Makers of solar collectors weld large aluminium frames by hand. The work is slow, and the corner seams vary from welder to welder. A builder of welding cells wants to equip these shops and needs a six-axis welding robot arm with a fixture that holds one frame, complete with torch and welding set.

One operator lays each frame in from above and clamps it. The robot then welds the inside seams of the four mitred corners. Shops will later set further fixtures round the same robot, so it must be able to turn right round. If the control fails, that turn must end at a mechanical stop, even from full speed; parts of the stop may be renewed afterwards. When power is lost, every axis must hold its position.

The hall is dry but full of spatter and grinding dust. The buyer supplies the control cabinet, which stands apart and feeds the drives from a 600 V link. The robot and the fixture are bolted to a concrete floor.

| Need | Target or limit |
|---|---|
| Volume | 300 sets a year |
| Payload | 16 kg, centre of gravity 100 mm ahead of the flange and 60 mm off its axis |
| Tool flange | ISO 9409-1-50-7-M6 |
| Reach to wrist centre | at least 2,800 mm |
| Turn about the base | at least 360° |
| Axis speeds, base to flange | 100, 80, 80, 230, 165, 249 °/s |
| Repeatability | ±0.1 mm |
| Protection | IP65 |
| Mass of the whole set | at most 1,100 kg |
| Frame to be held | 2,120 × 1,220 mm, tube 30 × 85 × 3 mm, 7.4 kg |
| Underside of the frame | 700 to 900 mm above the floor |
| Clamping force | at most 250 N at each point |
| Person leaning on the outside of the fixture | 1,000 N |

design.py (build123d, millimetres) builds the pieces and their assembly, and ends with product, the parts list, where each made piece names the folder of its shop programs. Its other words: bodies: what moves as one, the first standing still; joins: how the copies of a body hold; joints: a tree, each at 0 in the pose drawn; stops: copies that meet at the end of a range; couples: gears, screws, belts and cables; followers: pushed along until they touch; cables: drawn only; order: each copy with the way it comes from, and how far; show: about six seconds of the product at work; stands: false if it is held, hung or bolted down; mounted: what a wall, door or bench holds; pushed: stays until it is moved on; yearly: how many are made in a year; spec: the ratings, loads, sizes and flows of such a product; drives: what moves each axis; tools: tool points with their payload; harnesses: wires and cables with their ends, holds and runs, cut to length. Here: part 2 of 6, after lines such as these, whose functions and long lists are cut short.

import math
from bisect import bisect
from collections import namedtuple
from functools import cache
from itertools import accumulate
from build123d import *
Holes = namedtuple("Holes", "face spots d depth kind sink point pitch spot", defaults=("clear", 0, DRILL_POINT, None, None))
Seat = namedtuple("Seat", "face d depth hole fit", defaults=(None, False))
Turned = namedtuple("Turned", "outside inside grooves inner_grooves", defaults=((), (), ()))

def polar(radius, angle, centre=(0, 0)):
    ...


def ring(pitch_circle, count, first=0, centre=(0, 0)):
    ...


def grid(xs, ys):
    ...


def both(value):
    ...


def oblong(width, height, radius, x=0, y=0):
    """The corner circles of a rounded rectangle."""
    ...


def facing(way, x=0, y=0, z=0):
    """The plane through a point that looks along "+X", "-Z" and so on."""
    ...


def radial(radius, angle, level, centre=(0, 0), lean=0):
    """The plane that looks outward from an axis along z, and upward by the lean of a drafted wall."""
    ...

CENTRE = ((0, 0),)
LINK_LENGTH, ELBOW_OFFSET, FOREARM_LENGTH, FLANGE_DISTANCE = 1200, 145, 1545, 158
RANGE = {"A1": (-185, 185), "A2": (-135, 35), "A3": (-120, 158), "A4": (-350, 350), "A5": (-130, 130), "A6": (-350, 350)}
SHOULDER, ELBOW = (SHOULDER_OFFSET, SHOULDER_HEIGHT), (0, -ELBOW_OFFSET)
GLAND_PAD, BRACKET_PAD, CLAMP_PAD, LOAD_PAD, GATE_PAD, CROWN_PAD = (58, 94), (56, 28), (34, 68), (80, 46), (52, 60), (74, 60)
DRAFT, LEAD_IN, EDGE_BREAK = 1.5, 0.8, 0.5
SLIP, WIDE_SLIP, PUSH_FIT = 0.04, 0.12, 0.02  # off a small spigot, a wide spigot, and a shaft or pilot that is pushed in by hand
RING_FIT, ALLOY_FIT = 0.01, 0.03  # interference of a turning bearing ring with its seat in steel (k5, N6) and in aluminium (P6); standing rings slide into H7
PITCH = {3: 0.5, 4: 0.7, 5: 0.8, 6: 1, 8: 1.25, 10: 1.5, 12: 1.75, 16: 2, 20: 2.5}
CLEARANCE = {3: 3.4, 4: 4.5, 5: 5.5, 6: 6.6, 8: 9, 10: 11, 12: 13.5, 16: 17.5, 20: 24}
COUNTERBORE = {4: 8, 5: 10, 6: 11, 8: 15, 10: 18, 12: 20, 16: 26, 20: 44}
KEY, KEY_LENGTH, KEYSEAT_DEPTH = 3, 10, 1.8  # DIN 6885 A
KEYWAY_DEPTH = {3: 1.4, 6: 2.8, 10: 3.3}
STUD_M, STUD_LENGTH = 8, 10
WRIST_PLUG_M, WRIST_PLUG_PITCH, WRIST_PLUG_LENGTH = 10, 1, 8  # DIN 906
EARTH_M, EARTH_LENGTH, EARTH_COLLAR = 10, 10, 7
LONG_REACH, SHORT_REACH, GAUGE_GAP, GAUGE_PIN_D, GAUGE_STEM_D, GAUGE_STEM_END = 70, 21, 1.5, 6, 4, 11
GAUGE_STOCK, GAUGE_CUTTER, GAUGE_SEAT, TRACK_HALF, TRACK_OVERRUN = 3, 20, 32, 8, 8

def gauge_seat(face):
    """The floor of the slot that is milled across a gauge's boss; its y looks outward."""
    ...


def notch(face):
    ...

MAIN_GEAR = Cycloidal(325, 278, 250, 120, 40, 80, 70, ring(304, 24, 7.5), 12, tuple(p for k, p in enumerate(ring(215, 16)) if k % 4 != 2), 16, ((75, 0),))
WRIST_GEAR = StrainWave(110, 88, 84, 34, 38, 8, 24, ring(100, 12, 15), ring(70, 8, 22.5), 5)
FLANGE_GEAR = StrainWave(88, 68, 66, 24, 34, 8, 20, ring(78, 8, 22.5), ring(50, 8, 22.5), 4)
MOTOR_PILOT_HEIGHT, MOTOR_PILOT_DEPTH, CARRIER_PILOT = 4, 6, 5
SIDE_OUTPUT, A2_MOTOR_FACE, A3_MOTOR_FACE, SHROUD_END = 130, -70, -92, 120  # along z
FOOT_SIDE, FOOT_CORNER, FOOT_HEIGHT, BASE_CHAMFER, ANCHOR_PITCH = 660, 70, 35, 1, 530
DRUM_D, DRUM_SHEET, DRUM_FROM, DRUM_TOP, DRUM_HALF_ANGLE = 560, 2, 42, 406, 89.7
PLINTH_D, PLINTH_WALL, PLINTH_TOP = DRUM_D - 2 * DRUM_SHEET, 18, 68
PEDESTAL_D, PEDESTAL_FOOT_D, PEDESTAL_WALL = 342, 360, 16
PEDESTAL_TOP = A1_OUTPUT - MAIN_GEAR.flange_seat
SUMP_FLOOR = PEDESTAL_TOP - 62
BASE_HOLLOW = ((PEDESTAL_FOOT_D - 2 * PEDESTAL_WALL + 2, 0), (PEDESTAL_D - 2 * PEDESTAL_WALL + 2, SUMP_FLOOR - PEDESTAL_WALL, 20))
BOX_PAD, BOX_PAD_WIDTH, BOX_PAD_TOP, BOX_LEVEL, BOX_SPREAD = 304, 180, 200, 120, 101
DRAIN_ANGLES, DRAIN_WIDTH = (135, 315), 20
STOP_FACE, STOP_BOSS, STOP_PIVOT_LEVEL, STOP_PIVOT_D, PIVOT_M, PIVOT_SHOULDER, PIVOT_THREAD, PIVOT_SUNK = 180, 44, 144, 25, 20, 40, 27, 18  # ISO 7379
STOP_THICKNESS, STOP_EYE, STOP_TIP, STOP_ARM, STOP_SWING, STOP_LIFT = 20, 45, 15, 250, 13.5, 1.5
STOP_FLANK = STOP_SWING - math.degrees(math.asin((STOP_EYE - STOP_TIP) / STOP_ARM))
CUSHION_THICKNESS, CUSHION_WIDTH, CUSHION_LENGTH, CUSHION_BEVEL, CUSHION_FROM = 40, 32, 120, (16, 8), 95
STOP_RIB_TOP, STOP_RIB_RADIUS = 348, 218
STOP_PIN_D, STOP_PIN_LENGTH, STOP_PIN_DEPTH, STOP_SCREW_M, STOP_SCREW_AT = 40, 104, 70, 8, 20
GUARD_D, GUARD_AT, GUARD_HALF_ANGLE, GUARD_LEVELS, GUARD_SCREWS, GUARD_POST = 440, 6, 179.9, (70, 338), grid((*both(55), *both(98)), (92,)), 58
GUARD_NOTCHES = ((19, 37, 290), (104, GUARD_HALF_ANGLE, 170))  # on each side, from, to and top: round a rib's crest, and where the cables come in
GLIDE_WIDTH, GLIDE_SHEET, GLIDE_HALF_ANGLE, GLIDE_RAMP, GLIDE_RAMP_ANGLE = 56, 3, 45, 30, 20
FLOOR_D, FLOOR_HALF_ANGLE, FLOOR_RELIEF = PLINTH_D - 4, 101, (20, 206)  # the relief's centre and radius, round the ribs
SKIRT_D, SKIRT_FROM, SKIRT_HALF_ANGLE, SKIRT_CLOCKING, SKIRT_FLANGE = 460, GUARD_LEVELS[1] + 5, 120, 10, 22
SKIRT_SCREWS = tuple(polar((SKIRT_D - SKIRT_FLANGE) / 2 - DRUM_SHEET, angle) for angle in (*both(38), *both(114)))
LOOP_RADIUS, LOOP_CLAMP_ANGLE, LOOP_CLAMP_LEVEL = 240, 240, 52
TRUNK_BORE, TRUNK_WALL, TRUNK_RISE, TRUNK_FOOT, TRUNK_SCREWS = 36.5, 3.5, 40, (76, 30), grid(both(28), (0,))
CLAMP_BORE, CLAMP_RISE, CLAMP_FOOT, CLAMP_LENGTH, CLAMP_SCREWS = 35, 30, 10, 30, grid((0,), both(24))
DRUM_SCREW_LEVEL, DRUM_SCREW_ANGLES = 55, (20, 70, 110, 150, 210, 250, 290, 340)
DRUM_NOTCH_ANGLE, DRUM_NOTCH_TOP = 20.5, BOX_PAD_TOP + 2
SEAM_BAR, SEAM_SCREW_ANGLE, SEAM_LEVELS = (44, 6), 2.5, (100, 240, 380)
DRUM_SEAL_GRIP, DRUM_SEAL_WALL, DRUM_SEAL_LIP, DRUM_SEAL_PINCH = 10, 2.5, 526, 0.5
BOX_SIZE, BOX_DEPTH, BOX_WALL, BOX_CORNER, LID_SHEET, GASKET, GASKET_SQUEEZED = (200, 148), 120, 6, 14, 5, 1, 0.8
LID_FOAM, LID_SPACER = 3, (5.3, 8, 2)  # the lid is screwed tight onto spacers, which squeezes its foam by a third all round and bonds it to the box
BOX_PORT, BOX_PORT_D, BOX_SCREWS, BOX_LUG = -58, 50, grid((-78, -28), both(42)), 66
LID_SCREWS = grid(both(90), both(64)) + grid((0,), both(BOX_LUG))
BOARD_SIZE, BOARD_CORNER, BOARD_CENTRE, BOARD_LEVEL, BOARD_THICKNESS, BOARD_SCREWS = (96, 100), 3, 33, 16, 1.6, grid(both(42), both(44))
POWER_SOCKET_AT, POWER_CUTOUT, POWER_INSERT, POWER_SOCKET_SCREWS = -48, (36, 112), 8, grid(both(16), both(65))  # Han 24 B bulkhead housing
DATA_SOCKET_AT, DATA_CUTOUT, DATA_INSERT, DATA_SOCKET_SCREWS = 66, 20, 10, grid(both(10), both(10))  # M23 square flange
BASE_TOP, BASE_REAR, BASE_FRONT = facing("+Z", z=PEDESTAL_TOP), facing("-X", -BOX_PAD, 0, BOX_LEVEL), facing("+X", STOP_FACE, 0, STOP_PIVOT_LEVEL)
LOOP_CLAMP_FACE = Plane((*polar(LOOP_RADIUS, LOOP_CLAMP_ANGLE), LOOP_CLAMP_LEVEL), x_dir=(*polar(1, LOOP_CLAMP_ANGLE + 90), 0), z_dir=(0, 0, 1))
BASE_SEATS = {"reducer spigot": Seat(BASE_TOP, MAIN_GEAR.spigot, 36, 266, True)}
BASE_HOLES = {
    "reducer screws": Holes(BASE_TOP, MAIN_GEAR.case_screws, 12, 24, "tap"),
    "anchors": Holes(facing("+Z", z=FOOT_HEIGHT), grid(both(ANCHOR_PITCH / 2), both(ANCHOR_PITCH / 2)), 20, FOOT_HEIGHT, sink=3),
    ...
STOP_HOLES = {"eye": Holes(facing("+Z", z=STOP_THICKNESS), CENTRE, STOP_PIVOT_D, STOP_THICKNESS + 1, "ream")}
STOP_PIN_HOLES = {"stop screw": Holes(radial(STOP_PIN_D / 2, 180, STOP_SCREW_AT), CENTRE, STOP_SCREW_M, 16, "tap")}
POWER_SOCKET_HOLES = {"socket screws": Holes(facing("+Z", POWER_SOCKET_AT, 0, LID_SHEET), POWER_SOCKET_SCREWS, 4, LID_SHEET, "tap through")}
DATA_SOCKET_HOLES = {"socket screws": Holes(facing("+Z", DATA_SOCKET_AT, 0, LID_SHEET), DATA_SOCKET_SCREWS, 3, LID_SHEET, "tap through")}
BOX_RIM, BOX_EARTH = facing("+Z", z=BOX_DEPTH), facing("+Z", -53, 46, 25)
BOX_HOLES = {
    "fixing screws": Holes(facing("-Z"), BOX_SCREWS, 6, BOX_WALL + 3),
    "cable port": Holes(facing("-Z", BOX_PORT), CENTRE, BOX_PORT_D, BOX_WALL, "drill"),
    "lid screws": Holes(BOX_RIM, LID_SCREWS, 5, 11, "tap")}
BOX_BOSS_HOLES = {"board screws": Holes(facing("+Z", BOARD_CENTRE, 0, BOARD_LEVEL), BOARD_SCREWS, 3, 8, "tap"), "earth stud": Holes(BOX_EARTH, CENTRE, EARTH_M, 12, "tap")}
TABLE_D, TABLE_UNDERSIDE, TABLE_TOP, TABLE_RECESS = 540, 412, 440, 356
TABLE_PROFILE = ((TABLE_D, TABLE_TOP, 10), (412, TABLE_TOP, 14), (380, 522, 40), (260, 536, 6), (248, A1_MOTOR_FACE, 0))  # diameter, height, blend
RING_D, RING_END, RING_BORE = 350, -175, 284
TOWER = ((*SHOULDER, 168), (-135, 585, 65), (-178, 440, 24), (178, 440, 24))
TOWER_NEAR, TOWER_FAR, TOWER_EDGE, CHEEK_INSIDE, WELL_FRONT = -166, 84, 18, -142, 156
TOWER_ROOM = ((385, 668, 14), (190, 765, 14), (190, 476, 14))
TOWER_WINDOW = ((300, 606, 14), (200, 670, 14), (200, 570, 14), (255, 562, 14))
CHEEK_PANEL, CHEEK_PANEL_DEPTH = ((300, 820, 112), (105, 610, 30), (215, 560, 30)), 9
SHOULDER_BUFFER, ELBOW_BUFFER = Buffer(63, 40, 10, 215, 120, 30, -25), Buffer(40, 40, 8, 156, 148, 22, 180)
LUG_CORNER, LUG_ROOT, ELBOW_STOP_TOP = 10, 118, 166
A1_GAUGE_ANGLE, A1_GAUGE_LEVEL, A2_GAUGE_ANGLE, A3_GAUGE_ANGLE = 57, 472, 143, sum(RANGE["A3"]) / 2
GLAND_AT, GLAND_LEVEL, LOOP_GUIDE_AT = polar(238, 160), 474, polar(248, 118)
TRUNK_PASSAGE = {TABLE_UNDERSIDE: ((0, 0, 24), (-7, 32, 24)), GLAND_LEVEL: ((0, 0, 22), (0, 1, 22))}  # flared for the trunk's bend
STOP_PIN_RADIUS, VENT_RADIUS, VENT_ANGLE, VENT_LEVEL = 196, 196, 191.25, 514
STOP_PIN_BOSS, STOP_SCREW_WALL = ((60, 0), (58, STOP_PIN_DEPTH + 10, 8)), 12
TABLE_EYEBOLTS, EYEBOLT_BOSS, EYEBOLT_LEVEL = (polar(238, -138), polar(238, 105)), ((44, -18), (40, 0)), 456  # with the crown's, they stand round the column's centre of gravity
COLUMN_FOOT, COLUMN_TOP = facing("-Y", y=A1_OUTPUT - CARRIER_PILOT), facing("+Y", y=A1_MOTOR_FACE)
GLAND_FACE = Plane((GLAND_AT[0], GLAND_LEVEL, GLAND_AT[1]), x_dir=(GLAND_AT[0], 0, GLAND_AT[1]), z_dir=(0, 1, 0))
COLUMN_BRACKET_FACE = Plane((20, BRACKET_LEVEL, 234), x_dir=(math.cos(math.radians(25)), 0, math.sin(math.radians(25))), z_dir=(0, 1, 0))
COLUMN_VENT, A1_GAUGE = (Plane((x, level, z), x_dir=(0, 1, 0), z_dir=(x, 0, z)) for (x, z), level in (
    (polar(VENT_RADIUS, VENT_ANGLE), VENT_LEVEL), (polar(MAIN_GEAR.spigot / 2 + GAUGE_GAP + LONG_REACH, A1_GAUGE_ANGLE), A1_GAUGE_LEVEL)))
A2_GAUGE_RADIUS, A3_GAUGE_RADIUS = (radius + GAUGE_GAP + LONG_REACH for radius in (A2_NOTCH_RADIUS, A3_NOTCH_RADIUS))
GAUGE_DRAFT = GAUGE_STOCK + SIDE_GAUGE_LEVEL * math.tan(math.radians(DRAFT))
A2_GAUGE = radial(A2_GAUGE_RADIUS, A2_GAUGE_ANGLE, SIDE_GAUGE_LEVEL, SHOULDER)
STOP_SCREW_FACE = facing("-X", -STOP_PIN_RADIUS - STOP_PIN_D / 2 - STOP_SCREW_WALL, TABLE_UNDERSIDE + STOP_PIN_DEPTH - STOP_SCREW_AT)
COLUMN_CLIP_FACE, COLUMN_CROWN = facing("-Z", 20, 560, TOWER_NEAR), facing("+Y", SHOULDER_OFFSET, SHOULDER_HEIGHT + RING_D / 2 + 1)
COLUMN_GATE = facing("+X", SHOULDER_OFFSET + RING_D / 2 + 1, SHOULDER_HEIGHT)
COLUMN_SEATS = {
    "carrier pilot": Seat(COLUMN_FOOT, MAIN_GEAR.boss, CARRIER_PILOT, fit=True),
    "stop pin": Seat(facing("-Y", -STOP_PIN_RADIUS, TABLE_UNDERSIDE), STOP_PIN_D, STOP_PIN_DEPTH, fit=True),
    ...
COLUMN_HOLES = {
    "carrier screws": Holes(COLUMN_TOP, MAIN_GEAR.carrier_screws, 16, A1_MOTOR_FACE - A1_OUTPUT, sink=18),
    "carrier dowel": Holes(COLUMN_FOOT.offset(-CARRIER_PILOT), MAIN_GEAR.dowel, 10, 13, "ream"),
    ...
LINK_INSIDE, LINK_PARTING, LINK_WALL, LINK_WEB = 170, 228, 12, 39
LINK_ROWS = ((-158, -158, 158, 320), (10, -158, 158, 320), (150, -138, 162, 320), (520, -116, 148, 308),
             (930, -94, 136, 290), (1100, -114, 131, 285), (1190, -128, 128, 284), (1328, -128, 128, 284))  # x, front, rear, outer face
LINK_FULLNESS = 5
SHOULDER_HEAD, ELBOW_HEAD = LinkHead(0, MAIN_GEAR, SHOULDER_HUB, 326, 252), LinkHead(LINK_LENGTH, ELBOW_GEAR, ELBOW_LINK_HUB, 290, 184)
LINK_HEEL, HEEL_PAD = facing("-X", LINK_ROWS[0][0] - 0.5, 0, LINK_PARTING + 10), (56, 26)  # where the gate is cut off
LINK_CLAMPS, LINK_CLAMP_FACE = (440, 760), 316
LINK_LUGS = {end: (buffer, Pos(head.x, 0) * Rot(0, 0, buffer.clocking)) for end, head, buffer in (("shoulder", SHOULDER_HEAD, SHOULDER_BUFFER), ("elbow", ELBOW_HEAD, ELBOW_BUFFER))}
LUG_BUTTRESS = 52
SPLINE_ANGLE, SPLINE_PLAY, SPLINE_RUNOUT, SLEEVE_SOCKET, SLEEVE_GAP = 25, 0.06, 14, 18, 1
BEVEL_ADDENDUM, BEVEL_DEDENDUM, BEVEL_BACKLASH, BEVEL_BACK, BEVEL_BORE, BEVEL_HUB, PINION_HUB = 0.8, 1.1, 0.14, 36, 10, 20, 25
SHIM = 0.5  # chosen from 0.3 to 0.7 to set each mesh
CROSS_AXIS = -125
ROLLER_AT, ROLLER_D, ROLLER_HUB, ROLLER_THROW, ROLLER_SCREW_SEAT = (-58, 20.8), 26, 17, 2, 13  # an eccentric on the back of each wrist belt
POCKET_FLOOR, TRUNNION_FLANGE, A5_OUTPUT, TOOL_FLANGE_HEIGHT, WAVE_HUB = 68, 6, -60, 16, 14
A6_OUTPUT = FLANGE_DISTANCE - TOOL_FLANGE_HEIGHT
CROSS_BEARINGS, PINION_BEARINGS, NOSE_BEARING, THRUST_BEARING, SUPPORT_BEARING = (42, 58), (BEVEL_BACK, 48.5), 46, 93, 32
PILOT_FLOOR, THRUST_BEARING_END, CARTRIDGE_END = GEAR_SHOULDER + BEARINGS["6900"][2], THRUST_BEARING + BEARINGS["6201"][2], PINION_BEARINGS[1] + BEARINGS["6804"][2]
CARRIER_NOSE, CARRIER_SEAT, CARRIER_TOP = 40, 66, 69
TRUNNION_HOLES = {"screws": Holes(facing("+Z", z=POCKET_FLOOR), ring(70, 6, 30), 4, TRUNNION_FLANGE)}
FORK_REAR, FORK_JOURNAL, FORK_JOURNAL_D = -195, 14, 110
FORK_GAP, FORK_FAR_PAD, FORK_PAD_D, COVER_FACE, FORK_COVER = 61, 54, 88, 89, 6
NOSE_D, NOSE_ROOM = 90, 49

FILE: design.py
# In each flank of the fork's throat lies a cushion, which the swing housing's nose meets just past the range of axis 5
THROAT_WALL, WRIST_CUSHION, WRIST_CUSHION_AT, WRIST_CUSHION_SUNK, CUSHION_RECESS = 13, (30, 15, 8), 98, 5, oblong(34, 19, 3)
THROAT_FLANKS = [radial(-NOSE_ROOM, end - side * 90, 0, polar(WRIST_CUSHION_AT, end)) for end, side in zip(RANGE["A5"], both(1))]
BELT_POCKET, COVER_RIM = ((0, 0, 43), (CROSS_AXIS, 0, 29)), 11
COVER_SCREWS = (*(polar(48.5, a) for a in (-100, -35, 35, 100)), *(polar(34.5, a, (CROSS_AXIS, 0)) for a in (100, 180, 260)))
FORK_BACK, FORK_CHAMBER = facing("-X", FORK_REAR), 80
BEVEL_ROOM = (64, -34, -19)  # diameter, from and to of the chamber's bay round the A5 bevel gear
FORK_PLUGS = {"oil filler": facing("+Y", -150, 72), "oil drain": facing("-Y", -150, -72)}
A5_NOTCH = facing("+X", 72, 0, -80)  # so far out that a dial gauge of 20 passes over the capped gauge of axis 6
FORK_SEATS = {
    "cartridge bore": Seat(FORK_BACK, WRIST_GEAR.spigot, CROSS_AXIS - BEVEL_BACK + SHIM - FORK_REAR, FORK_CHAMBER - 4, True),
    "pilot bearing": Seat(facing("-X", CROSS_AXIS + 33), 22, PILOT_FLOOR - 33, fit=True),
    "pilot relief": Seat(facing("-X", CROSS_AXIS + PILOT_FLOOR), 18, 4),
    "carrier flange": Seat(facing("-Z", z=-POCKET_FLOOR), 83, POCKET_FLOOR - CARRIER_SEAT),
    "carrier bore": Seat(facing("-Z", z=-CARRIER_SEAT), WRIST_GEAR.bore, CARRIER_SEAT + A5_OUTPUT + 1, fit=True),
    "trunnion flange": Seat(facing("+Z", z=POCKET_FLOOR), 83, TRUNNION_FLANGE),
    "trunnion bore": Seat(facing("+Z", z=POCKET_FLOOR - TRUNNION_FLANGE), 46, 10, fit=True)}
FORK_HOLES = {
    "A4 reducer screws": Holes(FORK_BACK, WRIST_GEAR.case_screws, 4, 11, "tap"),
    "A5 output screws": Holes(facing("-Z", z=-CARRIER_SEAT), WRIST_GEAR.output_screws, 5, CARRIER_SEAT + A5_OUTPUT),
    "trunnion screws": Holes(facing("+Z", z=POCKET_FLOOR - TRUNNION_FLANGE), TRUNNION_HOLES["screws"].spots, 4, 8, "tap through"),
    "A5 notch": notch(A5_NOTCH),
    **{name: Holes(face, CENTRE, WRIST_PLUG_M, 33, "tap through", pitch=WRIST_PLUG_PITCH) for name, face in FORK_PLUGS.items()}}
for way, side in (("+Z", 1), ("-Z", -1)):
    FORK_SEATS[f"cross bearings {way}"] = Seat(facing(way, CROSS_AXIS, 0, side * POCKET_FLOOR), 24, POCKET_FLOOR - CROSS_BEARINGS[0], fit=True)
    FORK_SEATS[f"cross shoulder {way}"] = Seat(facing(way, CROSS_AXIS, 0, side * CROSS_BEARINGS[0]), 21, 6)
    FORK_HOLES[f"roller screw {way}"] = Holes(facing(way, ROLLER_THROW, 0, side * POCKET_FLOOR), (ROLLER_AT,), 5, POCKET_FLOOR - FORK_GAP, "tap through")
    FORK_HOLES[f"cover screws {way}"] = Holes(facing(way, z=side * COVER_FACE), COVER_SCREWS, 4, 11, "tap")
COVER_OUTLINE, COVER_CHAMFER = tuple((x, y, r + COVER_RIM) for x, y, r in BELT_POCKET), 1.5
FORK_COVER_HOLES = {"screws": Holes(facing("+Z", z=FORK_COVER - 3), COVER_SCREWS, 4, FORK_COVER - 3)}
COVER_BOSS = 84
SWING_D, SWING_NEAR, SWING_FAR, SWING_ROOM = 124, -57, 51, 80
SWING_NOSE, SWING_GEAR = facing("+X", A6_OUTPUT - FLANGE_GEAR.flange_seat), facing("-Z", z=A5_OUTPUT + WRIST_GEAR.flange_seat)
# One holder on the swing housing carries the gauges of axes 5 and 6
TOOL_REGISTER, A6_NOTCH_X = 63, 150
A5_GAUGE, A6_GAUGE = A5_NOTCH.offset(GAUGE_GAP + SHORT_REACH), facing("-Z", A6_NOTCH_X, 0, -TOOL_REGISTER / 2 - GAUGE_GAP - SHORT_REACH)
HOLDER_BAR, HOLDER_ENDS, HOLDER_FOOT, HOLDER_SCREWS, HOLDER_DOWELS = (20, 45), (66, 160), 8, grid((79, 106), (0,)), grid((71, 115), (0,))
HOLDER_TOP = facing("-Z", z=A6_GAUGE.origin.Z)
HOLDER_SEAT = HOLDER_TOP.offset(-HOLDER_FOOT)
HOLDER_PAD_FACE, HOLDER_PAD = facing("-Z", 93, 0, HOLDER_SEAT.origin.Z), (54, 20)
HOLDER_HOLES = {"screws": Holes(HOLDER_TOP, HOLDER_SCREWS, 4, HOLDER_FOOT, sink=4), "dowels": Holes(HOLDER_TOP, HOLDER_DOWELS, 4, HOLDER_FOOT + 0.5, "ream"),
                "A5 gauge": Holes(A5_GAUGE, CENTRE, STUD_M, STUD_LENGTH, "tap through"), "A6 gauge": Holes(A6_GAUGE, CENTRE, STUD_M, HOLDER_FOOT, "tap through")}
NOSE_CORE = 27
SWING_SEATS = {
    "shroud": Seat(facing("-Z", z=SWING_NEAR), WRIST_GEAR.outer + 2, SWING_GEAR.origin.Z - SWING_NEAR, SWING_ROOM - 4),
    "A5 spigot": Seat(SWING_GEAR, WRIST_GEAR.spigot, 15, SWING_ROOM - 4, True),
    "support bearing": Seat(facing("+Z", z=SWING_FAR), 62 - ALLOY_FIT, SWING_FAR - SUPPORT_BEARING, 50, True),
    "A6 spigot": Seat(SWING_NOSE, FLANGE_GEAR.spigot, 15, NOSE_CORE - 4, True),
    "thrust bearing": Seat(SWING_NOSE.offset(-15), 32, SWING_NOSE.origin.X - 15 - THRUST_BEARING, fit=True),
    "nose bearing": Seat(facing("+X", 62), 24, 62 - NOSE_BEARING, fit=True),
    "nose shoulder": Seat(facing("+X", NOSE_BEARING), 21, 10)}
SWING_HOLES = {
    "A5 reducer screws": Holes(SWING_GEAR, WRIST_GEAR.case_screws, 4, 11, "tap"),
    "A6 reducer screws": Holes(SWING_NOSE, FLANGE_GEAR.case_screws, 4, 11, "tap"),
    "holder screws": Holes(HOLDER_SEAT, HOLDER_SCREWS, 4, 7.5, "tap"), "holder dowels": Holes(HOLDER_SEAT, HOLDER_DOWELS, 4, 6, "ream"),
    **{name: Holes(radial(SWING_D / 2, angle, 0), CENTRE, WRIST_PLUG_M, 23, "tap through", pitch=WRIST_PLUG_PITCH) for name, angle in zip(FORK_PLUGS, (90, -90))}}
# ISO 9409-1-50-7-M6: 63 h8 register, 31.5 H7 recess, 6 H7 dowel hole
TOOL_FLANGE = Turned(((FLANGE_GEAR.bore - SLIP, -3, 0), (TOOL_REGISTER - SLIP, 0, TOOL_FLANGE_HEIGHT)))
TOOL_FACE, TOOL_RING = facing("+Z", z=TOOL_FLANGE_HEIGHT), ring(50, 8)
TOOL_FLANGE_SEATS = {"centre recess": Seat(TOOL_FACE, 31.5, 6, fit=True)}
TOOL_FLANGE_HOLES = {"tool screws": Holes(TOOL_FACE, TOOL_RING[1:], 6, 10, "tap"), "dowel": Holes(TOOL_FACE, TOOL_RING[:1], 6, 8, "ream"),
                     "fixing screws": Holes(TOOL_FACE, FLANGE_GEAR.output_screws, 4, TOOL_FLANGE_HEIGHT, sink=7), "A6 notch": notch(radial(TOOL_REGISTER / 2, -90, A6_NOTCH_X - A6_OUTPUT))}

# ---------------------------------------------------------------- welding gear; x along axis 6 from the wrist centre
SENSOR_D, SENSOR_LENGTH, SENSOR_TONGUE, SENSOR_BOLTS, SENSOR_DOWELS = 72, 62, 64, (87, 107), (76, 118)
TORCH_REAR, TORCH_ANGLE, TORCH_BODY, TORCH_NECK, TORCH_BEND, TORCH_BEND_RADIUS, TORCH_NOZZLE = (190, 168), -19, 190, 130, 36, 60, 55
TORCH_BOLTS, TORCH_DOWELS, TORCH_FLAT, TORCH_PLATE = (94, 136), (80, 150), 18, 10
TORCH_BRACKET_SCREWS, TORCH_BRACKET_DOWELS = ((*((FLANGE_DISTANCE + x, 0) for x in sensor), *(polar(x, TORCH_ANGLE, TORCH_REAR) for x in reversed(torch)))
                                              for sensor, torch in ((SENSOR_BOLTS, TORCH_BOLTS), (SENSOR_DOWELS, TORCH_DOWELS)))
TORCH_BRACKET, TORCH_BRACKET_WINDOW = tuple((x, y, 12) for x, y in TORCH_BRACKET_DOWELS), ((256, 30, 6), (276, 30, 6), (308, 94, 6), (274, 106, 6))
TORCH_BRACKET_HOLES = {"screws": Holes(facing("+Z", z=TORCH_PLATE), TORCH_BRACKET_SCREWS, 6, TORCH_PLATE),
                       "dowels": Holes(facing("+Z", z=TORCH_PLATE), TORCH_BRACKET_DOWELS, 6, TORCH_PLATE + 1, "ream")}
CRASH_SOCKET, CRASH_SOCKET_AT = (10, 8), 17  # the M8 sockets of the collision sensor's contact and of the torch
SENSOR_SOCKET = Plane((FLANGE_DISTANCE + CRASH_SOCKET_AT, *polar(SENSOR_D / 2 + 4, 60)), x_dir=(1, 0, 0), z_dir=(0, *polar(1, 60)))
TORCH_SOCKET = facing("-Y", CRASH_SOCKET_AT, -18)
WIRE_BUFFER = ((525, 140, 22), (305, 112, 46), (258, 70, 34), (272, -128, 17), (345, 52, -30))
WIRE_BUFFER_FACE, WIRE_BUFFER_THICKNESS, WIRE_BUFFER_SCREWS = -150, 44, grid(both(30), (34,))
SADDLE_AT, SADDLE_RADIUS, SADDLE_HEADING, HOSE_D = (850, -560, 1925), 60, 55, 34
FEEDER_SIZE, FEEDER_AT, FEEDER_HEADING = (620, 260, 390), (1440, -735, 1030), 28
SOURCE_SIZE, SOURCE_AT, SOURCE_HEADING = (620, 290, 610), (1430, -950, 350), -58
CASE_EDGE, CASE_SEAM, CASE_BEZEL, PANEL_MARGIN, PANEL_SUNK = 16, 2, 45, 30, 20
FEEDER_PANEL, SOURCE_PANEL, COOLER_HEIGHT, CURRENT_SOCKETS = 330, 170, 210, grid(both(50), (300,))
PALLET, PALLET_BOARD, PALLET_AT, CASTOR_D = (800, 600, 144), (100, 22), (70, -130), 110

# ---------------------------------------------------------------- fixture
FIXTURE_AT, FRAME_SIZE, FRAME_TOP, PROFILE = (-290, -2110), (2120, 1220), 802, (30, 85, 3)
LEG, RAIL, BRACE, TUBE_WALL = 50, 40, 30, 3
LEG_X, LEG_Y, POST_Y, APRON_TOP, BRACE_LEVEL = 770, FRAME_SIZE[1] / 2 - LEG / 2, 285, 425, 210
APRON_WIDTH = FRAME_SIZE[1] + 2 * RAIL
FOOT_PLATE, FOOT_PLATE_HOLES = (200, 120, 10), grid(both(75), (0,))
RETURN_HOLES = {"return stud": Holes(facing("+Z", 55, -38, FOOT_PLATE[2]), CENTRE, EARTH_M, FOOT_PLATE[2], "tap through")}
CROSS_RAIL, CROSS_RAILS_X, CROSS_RAIL_TOP, TIE, TIES_Y = (60, 30), (-345, 555), APRON_TOP - 4, (40, 5), both(385)
SPLICE, MIDDLE_PLATE, MIDDLE_PLATE_X = (85, 2, 70), (50, 60), 60
CORNER_PLATE, SIDE_PLATE, SHELF, PLATE_CORNER = (210, 210), (190, 100), 10, 5
BLOCK, SIDE_BLOCK_LENGTH, CORNER_BLOCK_LENGTH, BLOCK_WALL = (60, 80), 180, 95, 6
NEST_PLAY = 1.5  # the frame is pushed against the blocks of one long and one short side; the others stand off
# The nest is set after welding: shims of 0.5 to 6 level the twelve rests, and each block slides in its plate's slots onto a master frame and is screwed tight.
NEST_SHIM, NEST_SHIFT, BLOCK_M, BLOCK_SCREWS, BLOCK_WASHER, CORNER_OVERHANG = 3, 6, 8, grid(both(30), (0,)), (8.4, 16, 1.6), 50  # ISO 7089
TOGGLE_SCREWS, TOGGLE_PIVOT, TOGGLE_OPEN = grid(both(16), (0,)), facing("+X", 0, -8, 42), 90


# ================================================================ features, used inside a BuildPart
def wrapped(circles):
    """Lines and arcs (start, end, radius, middle) anticlockwise round circles (x, y, r); a negative r is a hollow bend."""
    pairs = list(zip(circles, (*circles[1:], circles[0])))
    normals = [math.degrees(math.atan2(b[1] - a[1], b[0] - a[0]) - math.acos((a[2] - b[2]) / math.dist(a[:2], b[:2]))) for a, b in pairs]
    path = []
    for k, (a, b) in enumerate(pairs):
        before, after = normals[k - 1], normals[k]
        turn = (after - before) % 360 if a[2] > 0 else -((before - after) % 360)
        if a[2]:
            path.append((polar(a[2], before, a), polar(a[2], after, a), a[2], polar(a[2], before + turn / 2, a)))
        path.append((polar(a[2], after, a), polar(b[2], after, b), 0, None))
    return path


def grown(circles, by):
    return tuple((x, y, r + by) for x, y, r in circles)


def outline(circles, plane=Plane.XY):
    with BuildSketch(plane) as sketch:
        with BuildLine():
            for start, end, radius, middle in wrapped(circles):
                ThreePointArc(start, middle, end) if radius else Line(start, end)
        make_face()
    return sketch.sketch


def slab(circles, height, plane=Plane.XY, mode=Mode.ADD, taper=0):
    extrude(outline(circles, plane), height, dir=plane.z_dir, taper=taper, mode=mode)


def revolved(points, plane=Plane.XY, mode=Mode.ADD):
    """Revolves the corners (diameter, z) or (diameter, z, blend radius) about the plane's normal."""
    with BuildSketch(Plane(plane.origin, x_dir=plane.x_dir, z_dir=-plane.y_dir)) as half:
        with BuildLine():
            Polyline(*[(p[0] / 2, p[1]) for p in points], close=True)
        make_face()
        for d, z, blend in (p for p in points if len(p) == 3 and p[2]):
            fillet(half.vertices().sort_by_distance((d / 2, z, 0))[0], blend)
    revolve(half.sketch, Axis(plane.origin, plane.z_dir), mode=mode)


def solid_of(points, plane=Plane.XY, mode=Mode.ADD):
    revolved([(0, points[0][1]), *points, (0, points[-1][1])], plane, mode)


def disc(d, z0, z1, plane=Plane.XY, mode=Mode.ADD, bore=0):
    revolved([(bore, z0), (d, z0), (d, z1), (bore, z1)], plane, mode)


def contour(steps, side=1):
    """The corners (diameter, z) of turned steps, each outer edge broken; side is -1 in a bore."""
    points = []
    for k, (d, z0, z1) in enumerate(steps):
        drops = [side * (d - steps[n][0]) / 2 if 0 <= n < len(steps) else EDGE_BREAK for n in (k - 1, k + 1)]
        first, last = (min(max(drop, 0), EDGE_BREAK) for drop in drops)
        points += [(d - 2 * side * first, z0), (d, z0 + EDGE_BREAK * (first > 0)), (d, z1 - EDGE_BREAK * (last > 0)), (d - 2 * side * last, z1)]
    return list(dict.fromkeys(points))


def turned(shape, outside=None):
    outside = outside or contour(shape.outside)
    if shape.inside:
        revolved(outside + contour(shape.inside, -1)[::-1])
    else:
        solid_of(outside)
    for d, z0, z1 in shape.grooves:
        disc(2 * d, z0, z1, mode=Mode.SUBTRACT, bore=d)
    for groove in shape.inner_grooves:
        disc(*groove, mode=Mode.SUBTRACT)


def thread_pitch(row):
    return row.pitch or PITCH[row.d]


def sink_size(row):
    return row.spot or COUNTERBORE[row.d]


def drilled_size(row):
    """Diameter and full depth of the drill that starts a row of holes."""
    if row.kind.startswith("tap"):
        return round(row.d - thread_pitch(row) + 0.01, 1), row.depth + 3 * thread_pitch(row) * (row.kind == "tap")
    if row.kind == "ream":
        return row.d - 0.15, row.depth + 1
    return CLEARANCE[row.d] if row.kind == "clear" else row.d, row.depth


def holes(*rows):
    cutters = []
    for row in rows:
        d, depth = drilled_size(row)
        if row.kind in ("tap", "ream", "notch"):
            sized = depth if row.kind == "ream" else row.depth
            wall = [*dict.fromkeys([(row.d, 0), (row.d, -sized), (d, -sized), (d, -depth)]), (0, -depth - d / 2 / math.tan(math.radians(row.point / 2)))]
        else:
            d = row.d if row.kind == "tap through" else d
            mouth = [(sink_size(row), 0), (sink_size(row), -row.sink)] if row.sink else []
            wall = [*mouth, (d, -row.sink), (d, -depth), (0, -depth)]
        with BuildPart() as cutter:
            revolved([(0, 0), *wall])
        cutters += [cutter.part.moved(row.face.location * Pos(*spot)) for spot in row.spots]
    add(cutters, mode=Mode.SUBTRACT)


def seats(table):
    for seat in table.values():
        mouth = [(seat.d + 2 * LEAD_IN, 0), (seat.d, -LEAD_IN)] if seat.fit else [(seat.d, 0)]
        solid_of([*mouth, (seat.d, -seat.depth)], seat.face, Mode.SUBTRACT)


def gauge_seats(*faces):
    for face in faces:
        slab([(x, 0, GAUGE_CUTTER / 2) for x in both(GAUGE_SEAT / 2)], 1.5 * GAUGE_SEAT, gauge_seat(face), Mode.SUBTRACT)


def pillow(circles, z0, z1, edge):
    """A cast block that is widest at z = 0 and rounded at both ends."""
    with BuildPart() as block:
        for reach in (z0, z1):
            extrude(outline(circles), reach, taper=DRAFT)
        ends = block.faces().filter_by(Plane.XY)
        fillet(ends.edges(), edge)
    return block.part


def pad(face, width, length, depth):
    """A cast pad under a machined face."""
    foot = oblong(width + 0.14 * depth, length + 0.14 * depth, 8 + 0.07 * depth)
    loft([outline(foot, face.offset(-depth)), outline(oblong(width, length, 8), face)])


def even(rows, count):
    """Rows at even steps, on curves that pass through the given ones and never overshoot them."""
    steps = [math.hypot(b[0] - a[0], max(abs(v - u) for u, v in zip(a[1:5], b[1:5]))) for a, b in zip(rows, rows[1:])]
    rates = [[(v - u) / h for u, v in zip(a, b)] for a, b, h in zip(rows, rows[1:], steps)]
    slopes = [rates[0], *([2 * p * q / (p + q) if p * q > 0 else 0 for p, q in zip(a, b)] for a, b in zip(rates, rates[1:])), rates[-1]]
    out = []
    for i in range(count):
        s, k = i * sum(steps) / (count - 1), 0
        while k < len(steps) - 1 and s > steps[k]:
            s, k = s - steps[k], k + 1
        t, h = s / steps[k], steps[k]
        out.append([(1 + 2 * t) * (1 - t) ** 2 * a + t * (1 - t) ** 2 * h * p + t * t * (3 - 2 * t) * b + t * t * (t - 1) * h * q
                    for a, b, p, q in zip(rows[k], rows[k + 1], slopes[k], slopes[k + 1])])
    return out


def cast_section(x, y0, y1, z0, z1, fullness, parting, slope):
    """A full oval across x whose halves lean in from the parting."""
    y, half, edges = (y0 + y1) / 2, (y1 - y0) / 2, []
    turns = [k * math.pi / 400 for k in range(401)]
    rise = [abs(math.sin(t)) ** (2 / fullness) if 0 < k < 400 else 0 for k, t in enumerate(turns)]
    for high in (z1 - parting, z0 - parting):
        lean = min(slope * abs(high), 0.6 * half)
        fine = [Vector(x, y + (half - lean * r) * math.copysign(abs(math.cos(t)) ** (2 / fullness), math.cos(t)), parting + high * r) for t, r in zip(turns, rise)]
        run = [0, *accumulate((b - a).length for a, b in zip(fine, fine[1:]))]
        spots = [(bisect(run, s := run[-1] * k / 12) - 1, s) for k in range(1, 12)]
        points = [fine[0], *(fine[i] + (fine[i + 1] - fine[i]) * ((s - run[i]) / (run[i + 1] - run[i])) for i, s in spots), fine[-1]]
        ways = [Vector(0, -lean, way * high).normalized() * (run[-1] / 12) for way in (1, -1)]
        edges.append(Edge.make_spline(points, ways, parameters=list(range(13)), scale=False))
    return Wire(edges)


def barrel_end(row, depth, parting):
    """Rows that close a limb with a barrel about z."""
    x, y0, y1, z0, z1, fullness = row
    shares = [(f, 1 - (1 - f) ** 4 * 1.3) for f in (0.12, 0.2, 0.3, 0.4, 0.5, 0.6, 0.7, 0.8, 0.87, 0.93, 0.97, 0.99, 1)]
    return [(x + depth * (1 - math.sqrt(1 - f * f)), y0 * f, y1 * f, parting + (z0 - parting) * g, parting + (z1 - parting) * g, fullness) for f, g in shares]


def limb(rows, parting, count):
    """A smooth cast body along x through rows (x, y0, y1, z0, z1, fullness)."""
    rows = even(rows, count)
    near = [(rows[max(k - 1, 0)], rows[min(k + 1, count - 1)]) for k in range(count)]
    steep = [min(math.hypot(1, max(abs(b[1] - a[1]), abs(b[2] - a[2])) / (b[0] - a[0])), 4) for a, b in near]
    return Solid.make_loft([cast_section(*row, parting, math.tan(math.radians(DRAFT)) * s) for row, s in zip(rows, steep)])


def half_tooth(radius, module, count, pressure, thinning=0):
    """Half the angle in degrees that an involute tooth takes up at a radius."""
    pitch, angle = module * count / 2, math.radians(pressure)
    there = math.acos(min(pitch * math.cos(angle) / radius, 1))
    return math.degrees((math.pi * module / 2 - thinning) / (2 * pitch) + math.tan(angle) - angle - math.tan(there) + there)


def spline_corners(teeth, play=0):
    """The outline of an involute spline; with play, that of its sleeve."""
    pitch, corners = teeth.module * teeth.count / 2, []
    flank = [(r + play, half_tooth(r, teeth.module, teeth.count, SPLINE_ANGLE, -2 * play)) for r in (pitch - 1.25 * teeth.module, pitch, pitch + teeth.module)]
    for k in range(teeth.count):
        middle = 360 * k / teeth.count
        corners += [polar(r, middle - a) for r, a in flank] + [polar(r, middle + a) for r, a in reversed(flank)]
    return corners


def splined(teeth, z0):
    with BuildSketch(Plane.XY.offset(z0)) as gaps:
        Circle(teeth.module * teeth.count)
        Polygon(*spline_corners(teeth), align=None, mode=Mode.SUBTRACT)
    extrude(gaps.sketch, teeth.width, mode=Mode.SUBTRACT)


def keyseats(*places, shaft=BEVEL_BORE):
    """Seats for the 3 mm key, on the +x side of a shaft."""
    for z in places:
        with BuildSketch(facing("+X", shaft / 2 - KEYSEAT_DEPTH, 0, z)) as seat:
            SlotOverall(KEY_LENGTH, KEY, rotation=90)
        extrude(seat.sketch, KEY, mode=Mode.SUBTRACT)


def keyway(bore, key, z0, z1):
    with Locations((0, 0, z0)):
        Box(bore / 2 + KEYWAY_DEPTH[key], key, z1 - z0, align=(Align.MIN, Align.CENTER, Align.MIN), mode=Mode.SUBTRACT)


def lug_corners(centre, angle, side, buffer, corners):
    """Corners (along, behind) of a lug that a buffer meets just past the end of an axis's range, the link arm then lying at angle."""
    angle, start = angle + buffer.clocking, buffer.lug + buffer.height + LUG_CORNER
    return tuple((*polar(side * (start + v), angle + 90, polar(u, angle, centre)), LUG_CORNER) for u, v in corners[::side])


# ================================================================ base
def stop_rib(side, level):
    """The section of a rib that backs a cushion; the two lean apart like the trailing stop's flanks."""
    lean, draft = math.radians(STOP_FLANK), (STOP_RIB_TOP - level) / 50
    face, back = ((STOP_EYE + CUSHION_THICKNESS) / math.cos(lean) + (z - STOP_PIVOT_LEVEL) * math.tan(lean) + 3 for z in (level, STOP_RIB_TOP + 8))
    edge, crest = (math.sqrt(STOP_RIB_RADIUS ** 2 - y ** 2) for y in (face, back))
    return tuple((x, side * y, r) for x, y, r in ((120, face, 3), (edge, face, 3), (crest, back, 3 + draft), (56, 156, 3 + draft))[::side])


@cache
def base_skin():
    with BuildPart() as base:
        slab(oblong(FOOT_SIDE, FOOT_SIDE, FOOT_CORNER), FOOT_HEIGHT, taper=3)
        fillet(base.edges().group_by(Axis.Z)[-1], 6)
        inside = PLINTH_D - 2 * PLINTH_WALL
        revolved([(inside - 4, FOOT_HEIGHT), (PLINTH_D, FOOT_HEIGHT), (PLINTH_D - 1.2, PLINTH_TOP), (inside, PLINTH_TOP)])
        for angle in DRAIN_ANGLES:
            slab(((0, -DRAIN_WIDTH / 2, 0), (40, -DRAIN_WIDTH / 2 - 2, 0), (40, DRAIN_WIDTH / 2 + 2, 0), (0, DRAIN_WIDTH / 2, 0)), 2 * PLINTH_WALL, radial(inside / 2 - 8, angle, FOOT_HEIGHT), Mode.SUBTRACT)
        solid_of([(PEDESTAL_FOOT_D + 50, FOOT_HEIGHT - 5), (PEDESTAL_FOOT_D + 50, FOOT_HEIGHT), (PEDESTAL_FOOT_D, FOOT_HEIGHT, 11), (PEDESTAL_D, PEDESTAL_TOP)])
        for a, z in GUARD_SCREWS:
            solid_of([(GUARD_POST + 1.2, FOOT_HEIGHT), (GUARD_POST - 1.6, z + 12)], facing("+Z", *polar((GUARD_D - GUARD_POST) / 2 - DRUM_SHEET, a, (GUARD_AT, 0))))
        pad(LOOP_CLAMP_FACE, *(side + 4 for side in TRUNK_FOOT), LOOP_CLAMP_LEVEL - FOOT_HEIGHT)
        for side in both(1):
            loft([outline(stop_rib(side, level), Plane.XY.offset(level)) for level in (FOOT_HEIGHT, STOP_RIB_TOP)])
        for face, inner, width, top in ((-BOX_PAD - 3, -264, BOX_PAD_WIDTH, BOX_PAD_TOP), (STOP_FACE - 0.8, 160, STOP_BOSS, STOP_PIVOT_LEVEL + STOP_BOSS / 2)):
            for level in (FOOT_HEIGHT, top):
                with BuildSketch(Plane.XY.offset(level)), Locations(((face + inner) / 2, 0)):
                    RectangleRounded(abs(face - inner) + (top - level) / 25, width + (top - level) / 25, 3)
            loft()
        solid_of([(266, SUMP_FLOOR, 4), (270, PEDESTAL_TOP)], mode=Mode.SUBTRACT)  # oil sump
    return base.part


@cache
def base_room():
    with BuildPart() as room:
        solid_of(BASE_HOLLOW)
        solid_of([(STOP_BOSS, -PIVOT_SUNK - PIVOT_THREAD), (STOP_BOSS + 8, 0)], BASE_FRONT, Mode.SUBTRACT)
    return room.part


def make_base_frame():
    with BuildPart() as base:
        add(base_skin())
        chamfer(base.edges().group_by(Axis.Z)[0], BASE_CHAMFER)
        add(base_room(), mode=Mode.SUBTRACT)
        with Locations((-BOX_PAD, 0, DRUM_FROM)):
            Box(20, BOX_PAD_WIDTH + 20, BOX_PAD_TOP, align=(Align.MAX, Align.CENTER, Align.MIN), mode=Mode.SUBTRACT)
        chamfer(base.edges().sort_by_distance((-BOX_PAD, 0, BOX_PAD_TOP))[0], BASE_CHAMFER)
        seats(BASE_SEATS)
        holes(*BASE_HOLES.values())
    return base.part

def drum_screws(middle):
    """(angle, level) of the screws of the drum half that is centred on an angle."""
    foot = [((a - middle + 180) % 360 - 180, DRUM_SCREW_LEVEL) for a in DRUM_SCREW_ANGLES]
    return [(a, z) for a, z in foot if abs(a) < 90] + list(grid(both(90 - SEAM_SCREW_ANGLE), SEAM_LEVELS))


def rolled(outer, thickness, z0, z1, half_angle, mode=Mode.ADD, middle=0):
    with BuildSketch(Plane.XZ.rotated((0, 0, middle - half_angle))) as wall, Locations((outer / 2, z0)):
        Rectangle(thickness, z1 - z0, align=(Align.MAX, Align.MIN))
    revolve(wall.sketch, Axis.Z, 2 * half_angle, mode=mode)


def drum_half(middle):
    with BuildPart() as half:
        rolled(DRUM_D, DRUM_SHEET, DRUM_FROM, DRUM_TOP, DRUM_HALF_ANGLE)
        if middle:
            rolled(DRUM_D + 2, 2 * DRUM_SHEET, DRUM_FROM, DRUM_NOTCH_TOP, DRUM_NOTCH_ANGLE, Mode.SUBTRACT)  # round the box pad
        holes(*(Holes(radial(DRUM_D / 2, a, z), CENTRE, 6, 2 * DRUM_SHEET) for a, z in drum_screws(middle)))
    return half.part


def make_front_drum_cover():
    return drum_half(0)


def make_rear_drum_cover():
    return drum_half(180)


SEAM_HALF_ANGLE, SEAM_FROM, SEAM_TO = math.degrees(SEAM_BAR[0] / PLINTH_D), PLINTH_TOP + 10, DRUM_TOP - DRUM_SEAL_GRIP - 2
SEAM_HOLES = {f"screws {a}": Holes(radial(PLINTH_D / 2, a, 0), grid(SEAM_LEVELS, (0,)), 6, SEAM_BAR[1] + 1, "tap through") for a in both(SEAM_SCREW_ANGLE)}


def make_seam_strip():
    with BuildPart() as strip:
        rolled(PLINTH_D, SEAM_BAR[1], SEAM_FROM, SEAM_TO, SEAM_HALF_ANGLE)
        holes(*SEAM_HOLES.values())
    return strip.part


def make_drum_seal():
    """Clips over the drum's top edge; its lip wipes the table's underside and keeps spatter and grit out of the cable track."""
    outer, inner, gap = DRUM_D - 2 * DRUM_SEAL_PINCH, PLINTH_D + 2 * DRUM_SEAL_PINCH, TABLE_UNDERSIDE - DRUM_TOP + DRUM_SEAL_PINCH / 2
    front, back = DRUM_D + 2 * DRUM_SEAL_WALL, PLINTH_D - 2 * DRUM_SEAL_WALL
    with BuildPart() as seal:
        revolved([(front, -DRUM_SEAL_GRIP), (front, DRUM_SEAL_WALL, 2), (back, DRUM_SEAL_WALL), (DRUM_SEAL_LIP, gap), (DRUM_SEAL_LIP, gap - 1), (back, 0), (back, -DRUM_SEAL_GRIP),
                  (inner, -DRUM_SEAL_GRIP), (inner, 0), (outer, 0), (outer, -DRUM_SEAL_GRIP)], facing("+Z", z=DRUM_TOP))
    return seal.part


def make_stop_guard():
    """The inner wall of the track in which the cable loop rolls; it leads the loop past the trailing stop and its cushions."""
    with BuildPart() as guard:
        rolled(GUARD_D, DRUM_SHEET, *GUARD_LEVELS, GUARD_HALF_ANGLE)
        for side, (first, last, top) in grid(both(1), GUARD_NOTCHES):
            rolled(GUARD_D + 2, 2 * DRUM_SHEET, GUARD_LEVELS[0], top, (last - first) / 2, Mode.SUBTRACT, side * (first + last) / 2)
        holes(*(Holes(radial(GUARD_D / 2, a, z), CENTRE, 6, 2 * DRUM_SHEET) for a, z in GUARD_SCREWS))
    return guard.part


def ring_sector(outer, inner, half_angle):
    """A strip between an outer circle and the inner ones, which runs out straight for 10 at each end."""
    right, left = ([(*polar(10, side * (half_angle + 90), polar(abs(r), side * half_angle, (x, y))), 0) for x, y, r in (outer, inner[0])[::side]] for side in (-1, 1))
    return (*right, outer, *left, *inner)


FLOOR_OUTLINE = ring_sector((-GUARD_AT, 0, FLOOR_D / 2), ((0, 0, -GUARD_D / 2), (FLOOR_RELIEF[0], 0, -FLOOR_RELIEF[1]), (0, 0, -GUARD_D / 2)), FLOOR_HALF_ANGLE)
SKIRT_FLANGE_OUTLINE = ring_sector((0, 0, SKIRT_D / 2 - DRUM_SHEET), ((0, 0, SKIRT_FLANGE + DRUM_SHEET - SKIRT_D / 2),), SKIRT_HALF_ANGLE)


def make_loop_floor():
    """The loop's lower run is laid down on it."""
    with BuildPart() as floor:
        slab(FLOOR_OUTLINE, GLIDE_SHEET)
    return floor.part


def make_loop_skirt():
    """Turns with the column: the loop's upper run winds onto it without sliding, clear of the trailing stop."""
    with BuildPart() as skirt:
        rolled(SKIRT_D, DRUM_SHEET, SKIRT_FROM, TABLE_UNDERSIDE, SKIRT_HALF_ANGLE)
    return skirt.part


def make_skirt_flange():
    with BuildPart() as flange:
        slab(SKIRT_FLANGE_OUTLINE, GLIDE_SHEET)
        holes(Holes(facing("+Z", z=GLIDE_SHEET), SKIRT_SCREWS, 6, GLIDE_SHEET))
    return flange.part


def make_glide_shelf():
    """Carries the loop's upper run behind the pedestal, where its bend never comes; both ends are bent down as ramps."""
    bend = (0, -GLIDE_SHEET)
    with BuildPart() as shelf:
        rolled(GUARD_D + 2 * GLIDE_WIDTH, GLIDE_WIDTH, 0, GLIDE_SHEET, GLIDE_HALF_ANGLE)
        with BuildSketch(Plane((*polar(GUARD_D / 2, GLIDE_HALF_ANGLE), 0), x_dir=(*polar(1, GLIDE_HALF_ANGLE + 90), 0), z_dir=(*polar(1, GLIDE_HALF_ANGLE), 0))):
            with BuildLine():
                under, over = (CenterArc(bend, k * GLIDE_SHEET, 90, -GLIDE_RAMP_ANGLE) for k in (1, 2))
                Polyline(under @ 1, *(arc @ 1 + polar(GLIDE_RAMP, -GLIDE_RAMP_ANGLE) for arc in (under, over)), over @ 1)
                Line(under @ 0, over @ 0)
            make_face()
        ramp = extrude(amount=GLIDE_WIDTH, dir=(*polar(1, GLIDE_HALF_ANGLE), 0), mode=Mode.PRIVATE)
        add([ramp, ramp.mirror(Plane.XZ)])
    return shelf.part


STOP_OUTLINE = ((0, STOP_ARM, STOP_TIP), (0, 0, STOP_EYE))


def make_trailing_stop():
    """The column's pin tips it from one cushion onto the other, which gives axis 1 more than a turn.
    A blow at full speed and reach (1.5 kJ) sinks it 7 degrees into the cushion with 155 kN, which bends it to 1010 MPa of 1200."""
    with BuildPart() as stop:
        slab(STOP_OUTLINE, STOP_THICKNESS)
        holes(*STOP_HOLES.values())
    return stop.part


CUSHION_SECTION = ((0, 0), (-CUSHION_WIDTH, 0), (-CUSHION_WIDTH, CUSHION_THICKNESS), (-CUSHION_BEVEL[1], CUSHION_THICKNESS), (0, CUSHION_THICKNESS - CUSHION_BEVEL[0]))


def make_stop_cushion():
    """A strip of 95 Shore A, bevelled to clear the guard."""
    with BuildPart() as cushion:
        with BuildSketch(Plane.ZX):
            Polygon(*CUSHION_SECTION, align=None)
        extrude(amount=CUSHION_LENGTH / 2, both=True)
    return cushion.part


STOP_PIN = Turned(((STOP_PIN_D - SLIP, 0, STOP_PIN_LENGTH),))


def make_stop_pin():
    with BuildPart() as pin:
        turned(STOP_PIN)
        holes(*STOP_PIN_HOLES.values())
    return pin.part


BOX_OUTLINE, POWER_WINDOW = oblong(*BOX_SIZE, BOX_CORNER), oblong(*POWER_CUTOUT, 2, POWER_SOCKET_AT)
BOX_ROOM, LUG_FLANK = oblong(BOX_SIZE[0] - 2 * BOX_WALL, BOX_SIZE[1] - 2 * BOX_WALL, 35), BOX_SIZE[1] / 2 - BOX_WALL - 10
BOX_MOUTH = tuple((side * x, side * y, r) for side in (1, -1) for x, y, r in (BOX_ROOM[0], (20, LUG_FLANK, 10), (0, BOX_LUG, -8), (-20, LUG_FLANK, 10), BOX_ROOM[1]))


@cache
def box_skin():
    rim = Plane(BOX_RIM.origin, x_dir=(1, 0, 0), z_dir=(0, 0, -1))
    with BuildPart() as box:
        slab(BOX_OUTLINE, BOX_DEPTH, rim, taper=DRAFT)
        slab(BOX_MOUTH, BOX_DEPTH - BOX_WALL, rim, Mode.SUBTRACT, DRAFT)
        fillet(box.edges().filter_by_position(Axis.Z, BOX_WALL - 1, BOX_WALL + 1), 3)
        for x, y in BOARD_SCREWS:
            solid_of([(9, BOX_WALL), (7, BOARD_LEVEL)], facing("+Z", BOARD_CENTRE + x, y))
        solid_of([(24, BOX_WALL - BOX_EARTH.origin.Z), (22, 0)], BOX_EARTH)
    return box.part


def make_connector_box():
    with BuildPart() as box:
        add(box_skin())
        holes(*BOX_HOLES.values(), *BOX_BOSS_HOLES.values())
    return box.part


def box_lid(socket_holes):
    slab(BOX_OUTLINE, LID_SHEET)
    holes(Holes(facing("+Z", z=LID_SHEET), LID_SCREWS, 5, LID_SHEET), *socket_holes.values())


def make_motor_box_lid():
    with BuildPart() as lid:
        box_lid(POWER_SOCKET_HOLES)
        slab(POWER_WINDOW, LID_SHEET, mode=Mode.SUBTRACT)
    return lid.part


def make_data_box_lid():
    with BuildPart() as lid:
        box_lid(DATA_SOCKET_HOLES)
        with Locations((DATA_SOCKET_AT, 0)):
            Hole(DATA_CUTOUT / 2)
    return lid.part


def make_lid_gasket():
    with BuildPart() as gasket:
        slab(BOX_OUTLINE, LID_FOAM)
        slab(BOX_MOUTH, LID_FOAM, mode=Mode.SUBTRACT)
        holes(Holes(facing("+Z", z=LID_FOAM), LID_SCREWS, LID_SPACER[1], LID_FOAM, "drill"))
    return gasket.part


def make_resolver_board():
    with BuildPart() as board:
        slab(oblong(*BOARD_SIZE, BOARD_CORNER), BOARD_THICKNESS)
        with Locations(*BOARD_SCREWS):
            Hole(1.6)
    return board.part


# ================================================================ rotating column
@cache
def column_table():
    with BuildPart() as table:
        solid_of([(TABLE_D, TABLE_UNDERSIDE, 3), *TABLE_PROFILE], facing("+Y"))
        pad(GLAND_FACE, *GLAND_PAD, 42)
        loft([outline(slot, GLAND_FACE.offset(level - GLAND_LEVEL)) for level, slot in TRUNK_PASSAGE.items()], mode=Mode.SUBTRACT)
        pad(COLUMN_BRACKET_FACE, *BRACKET_PAD, 20)
        solid_of(STOP_PIN_BOSS, facing("+Y", -STOP_PIN_RADIUS, TABLE_UNDERSIDE))
        solid_of([(24, -8), (20, 0)], STOP_SCREW_FACE)
        for spot in TABLE_EYEBOLTS:
            solid_of(EYEBOLT_BOSS, Plane(COLUMN_HOLES["table eyebolts"].face.location * Pos(*spot)))
        solid_of([(30, -20), (26, GAUGE_STOCK)], A1_GAUGE)
        solid_of([(32, -66), (30, 0)], COLUMN_VENT)
    return table.part


@cache
def column_well():
    """The open bay behind the shoulder in which the axis 1 motor stands."""
    with BuildPart() as well:
        slab(oblong(600, 400, 60, WELL_FRONT - 300, -CHEEK_INSIDE - 200), 600, facing("+Y", y=TABLE_UNDERSIDE))
    return well.part


@cache
def column_skin():
    axis = facing("+Z", *SHOULDER)
    with BuildPart() as column:
        add(pillow(TOWER, TOWER_NEAR, TOWER_FAR, TOWER_EDGE))
        add(column_well(), mode=Mode.SUBTRACT)
        slab(CHEEK_PANEL, CHEEK_PANEL_DEPTH, facing("+Z", z=TOWER_NEAR), Mode.SUBTRACT, 35)
        add(column_table())
        tip, top = SHOULDER_BUFFER.radius + SHOULDER_BUFFER.d / 2 - 4, SHOULDER_BUFFER.level + SHOULDER_BUFFER.d / 2
        for angle, side in zip(RANGE["A2"], (1, -1)):
            add(pillow(lug_corners(SHOULDER, -angle, side, SHOULDER_BUFFER, ((tip, 0), (tip, 8), (LUG_ROOT, 34), (LUG_ROOT, 0))), -20, top, 4))
        rib = [(*polar(v, A2_GAUGE_ANGLE + 90, polar(u, A2_GAUGE_ANGLE, SHOULDER)), r) for u, v, r in oblong(60, 38, 8, A2_GAUGE_RADIUS + GAUGE_DRAFT - 30)]
        add(pillow(rib, -16, top + 3, 3))
        solid_of([(RING_D + 8, SHROUD_END - 4), (RING_D + 12, top + 5)], axis, Mode.SUBTRACT)
        solid_of([(RING_D - 10, RING_END, 12), (RING_D, 0), (RING_D - 6, SHROUD_END)], axis)
        pad(COLUMN_CROWN, *CROWN_PAD, 8)
        pad(COLUMN_GATE, *GATE_PAD, 8)
        solid_of([(RING_BORE + 8, RING_END), (RING_BORE, RING_END + 4), (RING_BORE - 8, A2_MOTOR_FACE - 4, 6)], axis, Mode.SUBTRACT)
    return column.part


def shroud_room(bore, gear):
    """The end of an oil chamber as it is cast, with stock on the reducer's face."""
    level = SIDE_OUTPUT - gear.flange_seat + 3
    return (bore, level), (gear.outer - 3, level, 3), (gear.outer - 3, SHROUD_END)


@cache
def column_rooms():
    """The hollow under the table, the hollow of the neck and the shoulder's oil chamber"""
    axis = facing("+Z", *SHOULDER)
    with BuildPart() as rooms:
        slab(TOWER_ROOM, TOWER_FAR - CHEEK_INSIDE - 18, facing("+Z", z=CHEEK_INSIDE))
        disc(RING_D - 4, RING_END, SHROUD_END, axis, Mode.SUBTRACT)
        add(column_table(), mode=Mode.SUBTRACT)
        slab(TOWER_WINDOW, TOWER_FAR)
        solid_of([(268, A2_MOTOR_FACE + 36, 6), *shroud_room(268, MAIN_GEAR)], axis)
        solid_of([(TABLE_RECESS, TABLE_UNDERSIDE), (TABLE_RECESS - 12, 502, 16), (280, 502, 6), (274, COLUMN_FOOT.origin.Y)], facing("+Y"))
        solid_of(STOP_PIN_BOSS, facing("+Y", -STOP_PIN_RADIUS, TABLE_UNDERSIDE), Mode.SUBTRACT)
    return rooms.part


def make_rotating_column():
    with BuildPart() as column:
        add(column_skin())
        add(column_rooms(), mode=Mode.SUBTRACT)
        seats(COLUMN_SEATS)
        gauge_seats(A1_GAUGE, A2_GAUGE)
        holes(*COLUMN_HOLES.values())
    return column.part


# ================================================================ link arm
def link_beam(wall):
    rows = [(x, y0 + wall, y1 - wall, LINK_INSIDE + wall, z1 - wall, LINK_FULLNESS) for x, y0, y1, z1 in LINK_ROWS]
    if wall:
        return limb(rows[1:-1], LINK_PARTING, 16)
    return limb([*barrel_end(rows[0], rows[0][2], LINK_PARTING), *rows[1:-1], *barrel_end(rows[-1], -rows[-1][2], LINK_PARTING)[::-1]], LINK_PARTING, 60)


@cache
def link_skin():
    with BuildPart() as link:
        add(link_beam(0))
        for head in (SHOULDER_HEAD, ELBOW_HEAD):
            solid_of([(head.hub - 6, SIDE_OUTPUT - CARRIER_PILOT), (head.hub, LINK_PARTING), (head.hub - 6, head.cover_face)], facing("+Z", head.x))
        for x in LINK_CLAMPS:
            pad(facing("+Z", x, 0, LINK_CLAMP_FACE), *CLAMP_PAD, 30)
        pad(LINK_HEEL, *HEEL_PAD, 10)
        for buffer, lug in LINK_LUGS.values():  # buffer lugs, each with a buttress to the hub
            foot = buffer.level - buffer.d / 2 + 2
            thickness = 2 * (buffer.lug - (buffer.level - foot) * math.tan(math.radians(DRAFT)))
            slab(oblong(buffer.d + 4, thickness, 3, buffer.radius), LINK_PARTING - foot, Plane(lug * Pos(0, 0, foot)), taper=-DRAFT)
            slab(oblong(LUG_BUTTRESS + 8, thickness - 6, 3, buffer.radius - (buffer.d + LUG_BUTTRESS) / 2), LINK_PARTING - SIDE_OUTPUT, Plane(lug * Pos(0, 0, SIDE_OUTPUT)), taper=-DRAFT)
    return link.part


@cache
def link_room():
    with BuildPart() as room:
        add(link_beam(LINK_WALL))
        for x in LINK_CLAMPS:
            slab(oblong(CLAMP_LENGTH, 68, 8, x), 24, facing("+Z", z=LINK_CLAMP_FACE - 24), Mode.SUBTRACT)
        for head in (SHOULDER_HEAD, ELBOW_HEAD):
            disc(head.opening, SIDE_OUTPUT + LINK_WEB, head.cover_face, facing("+Z", head.x))
    return room.part
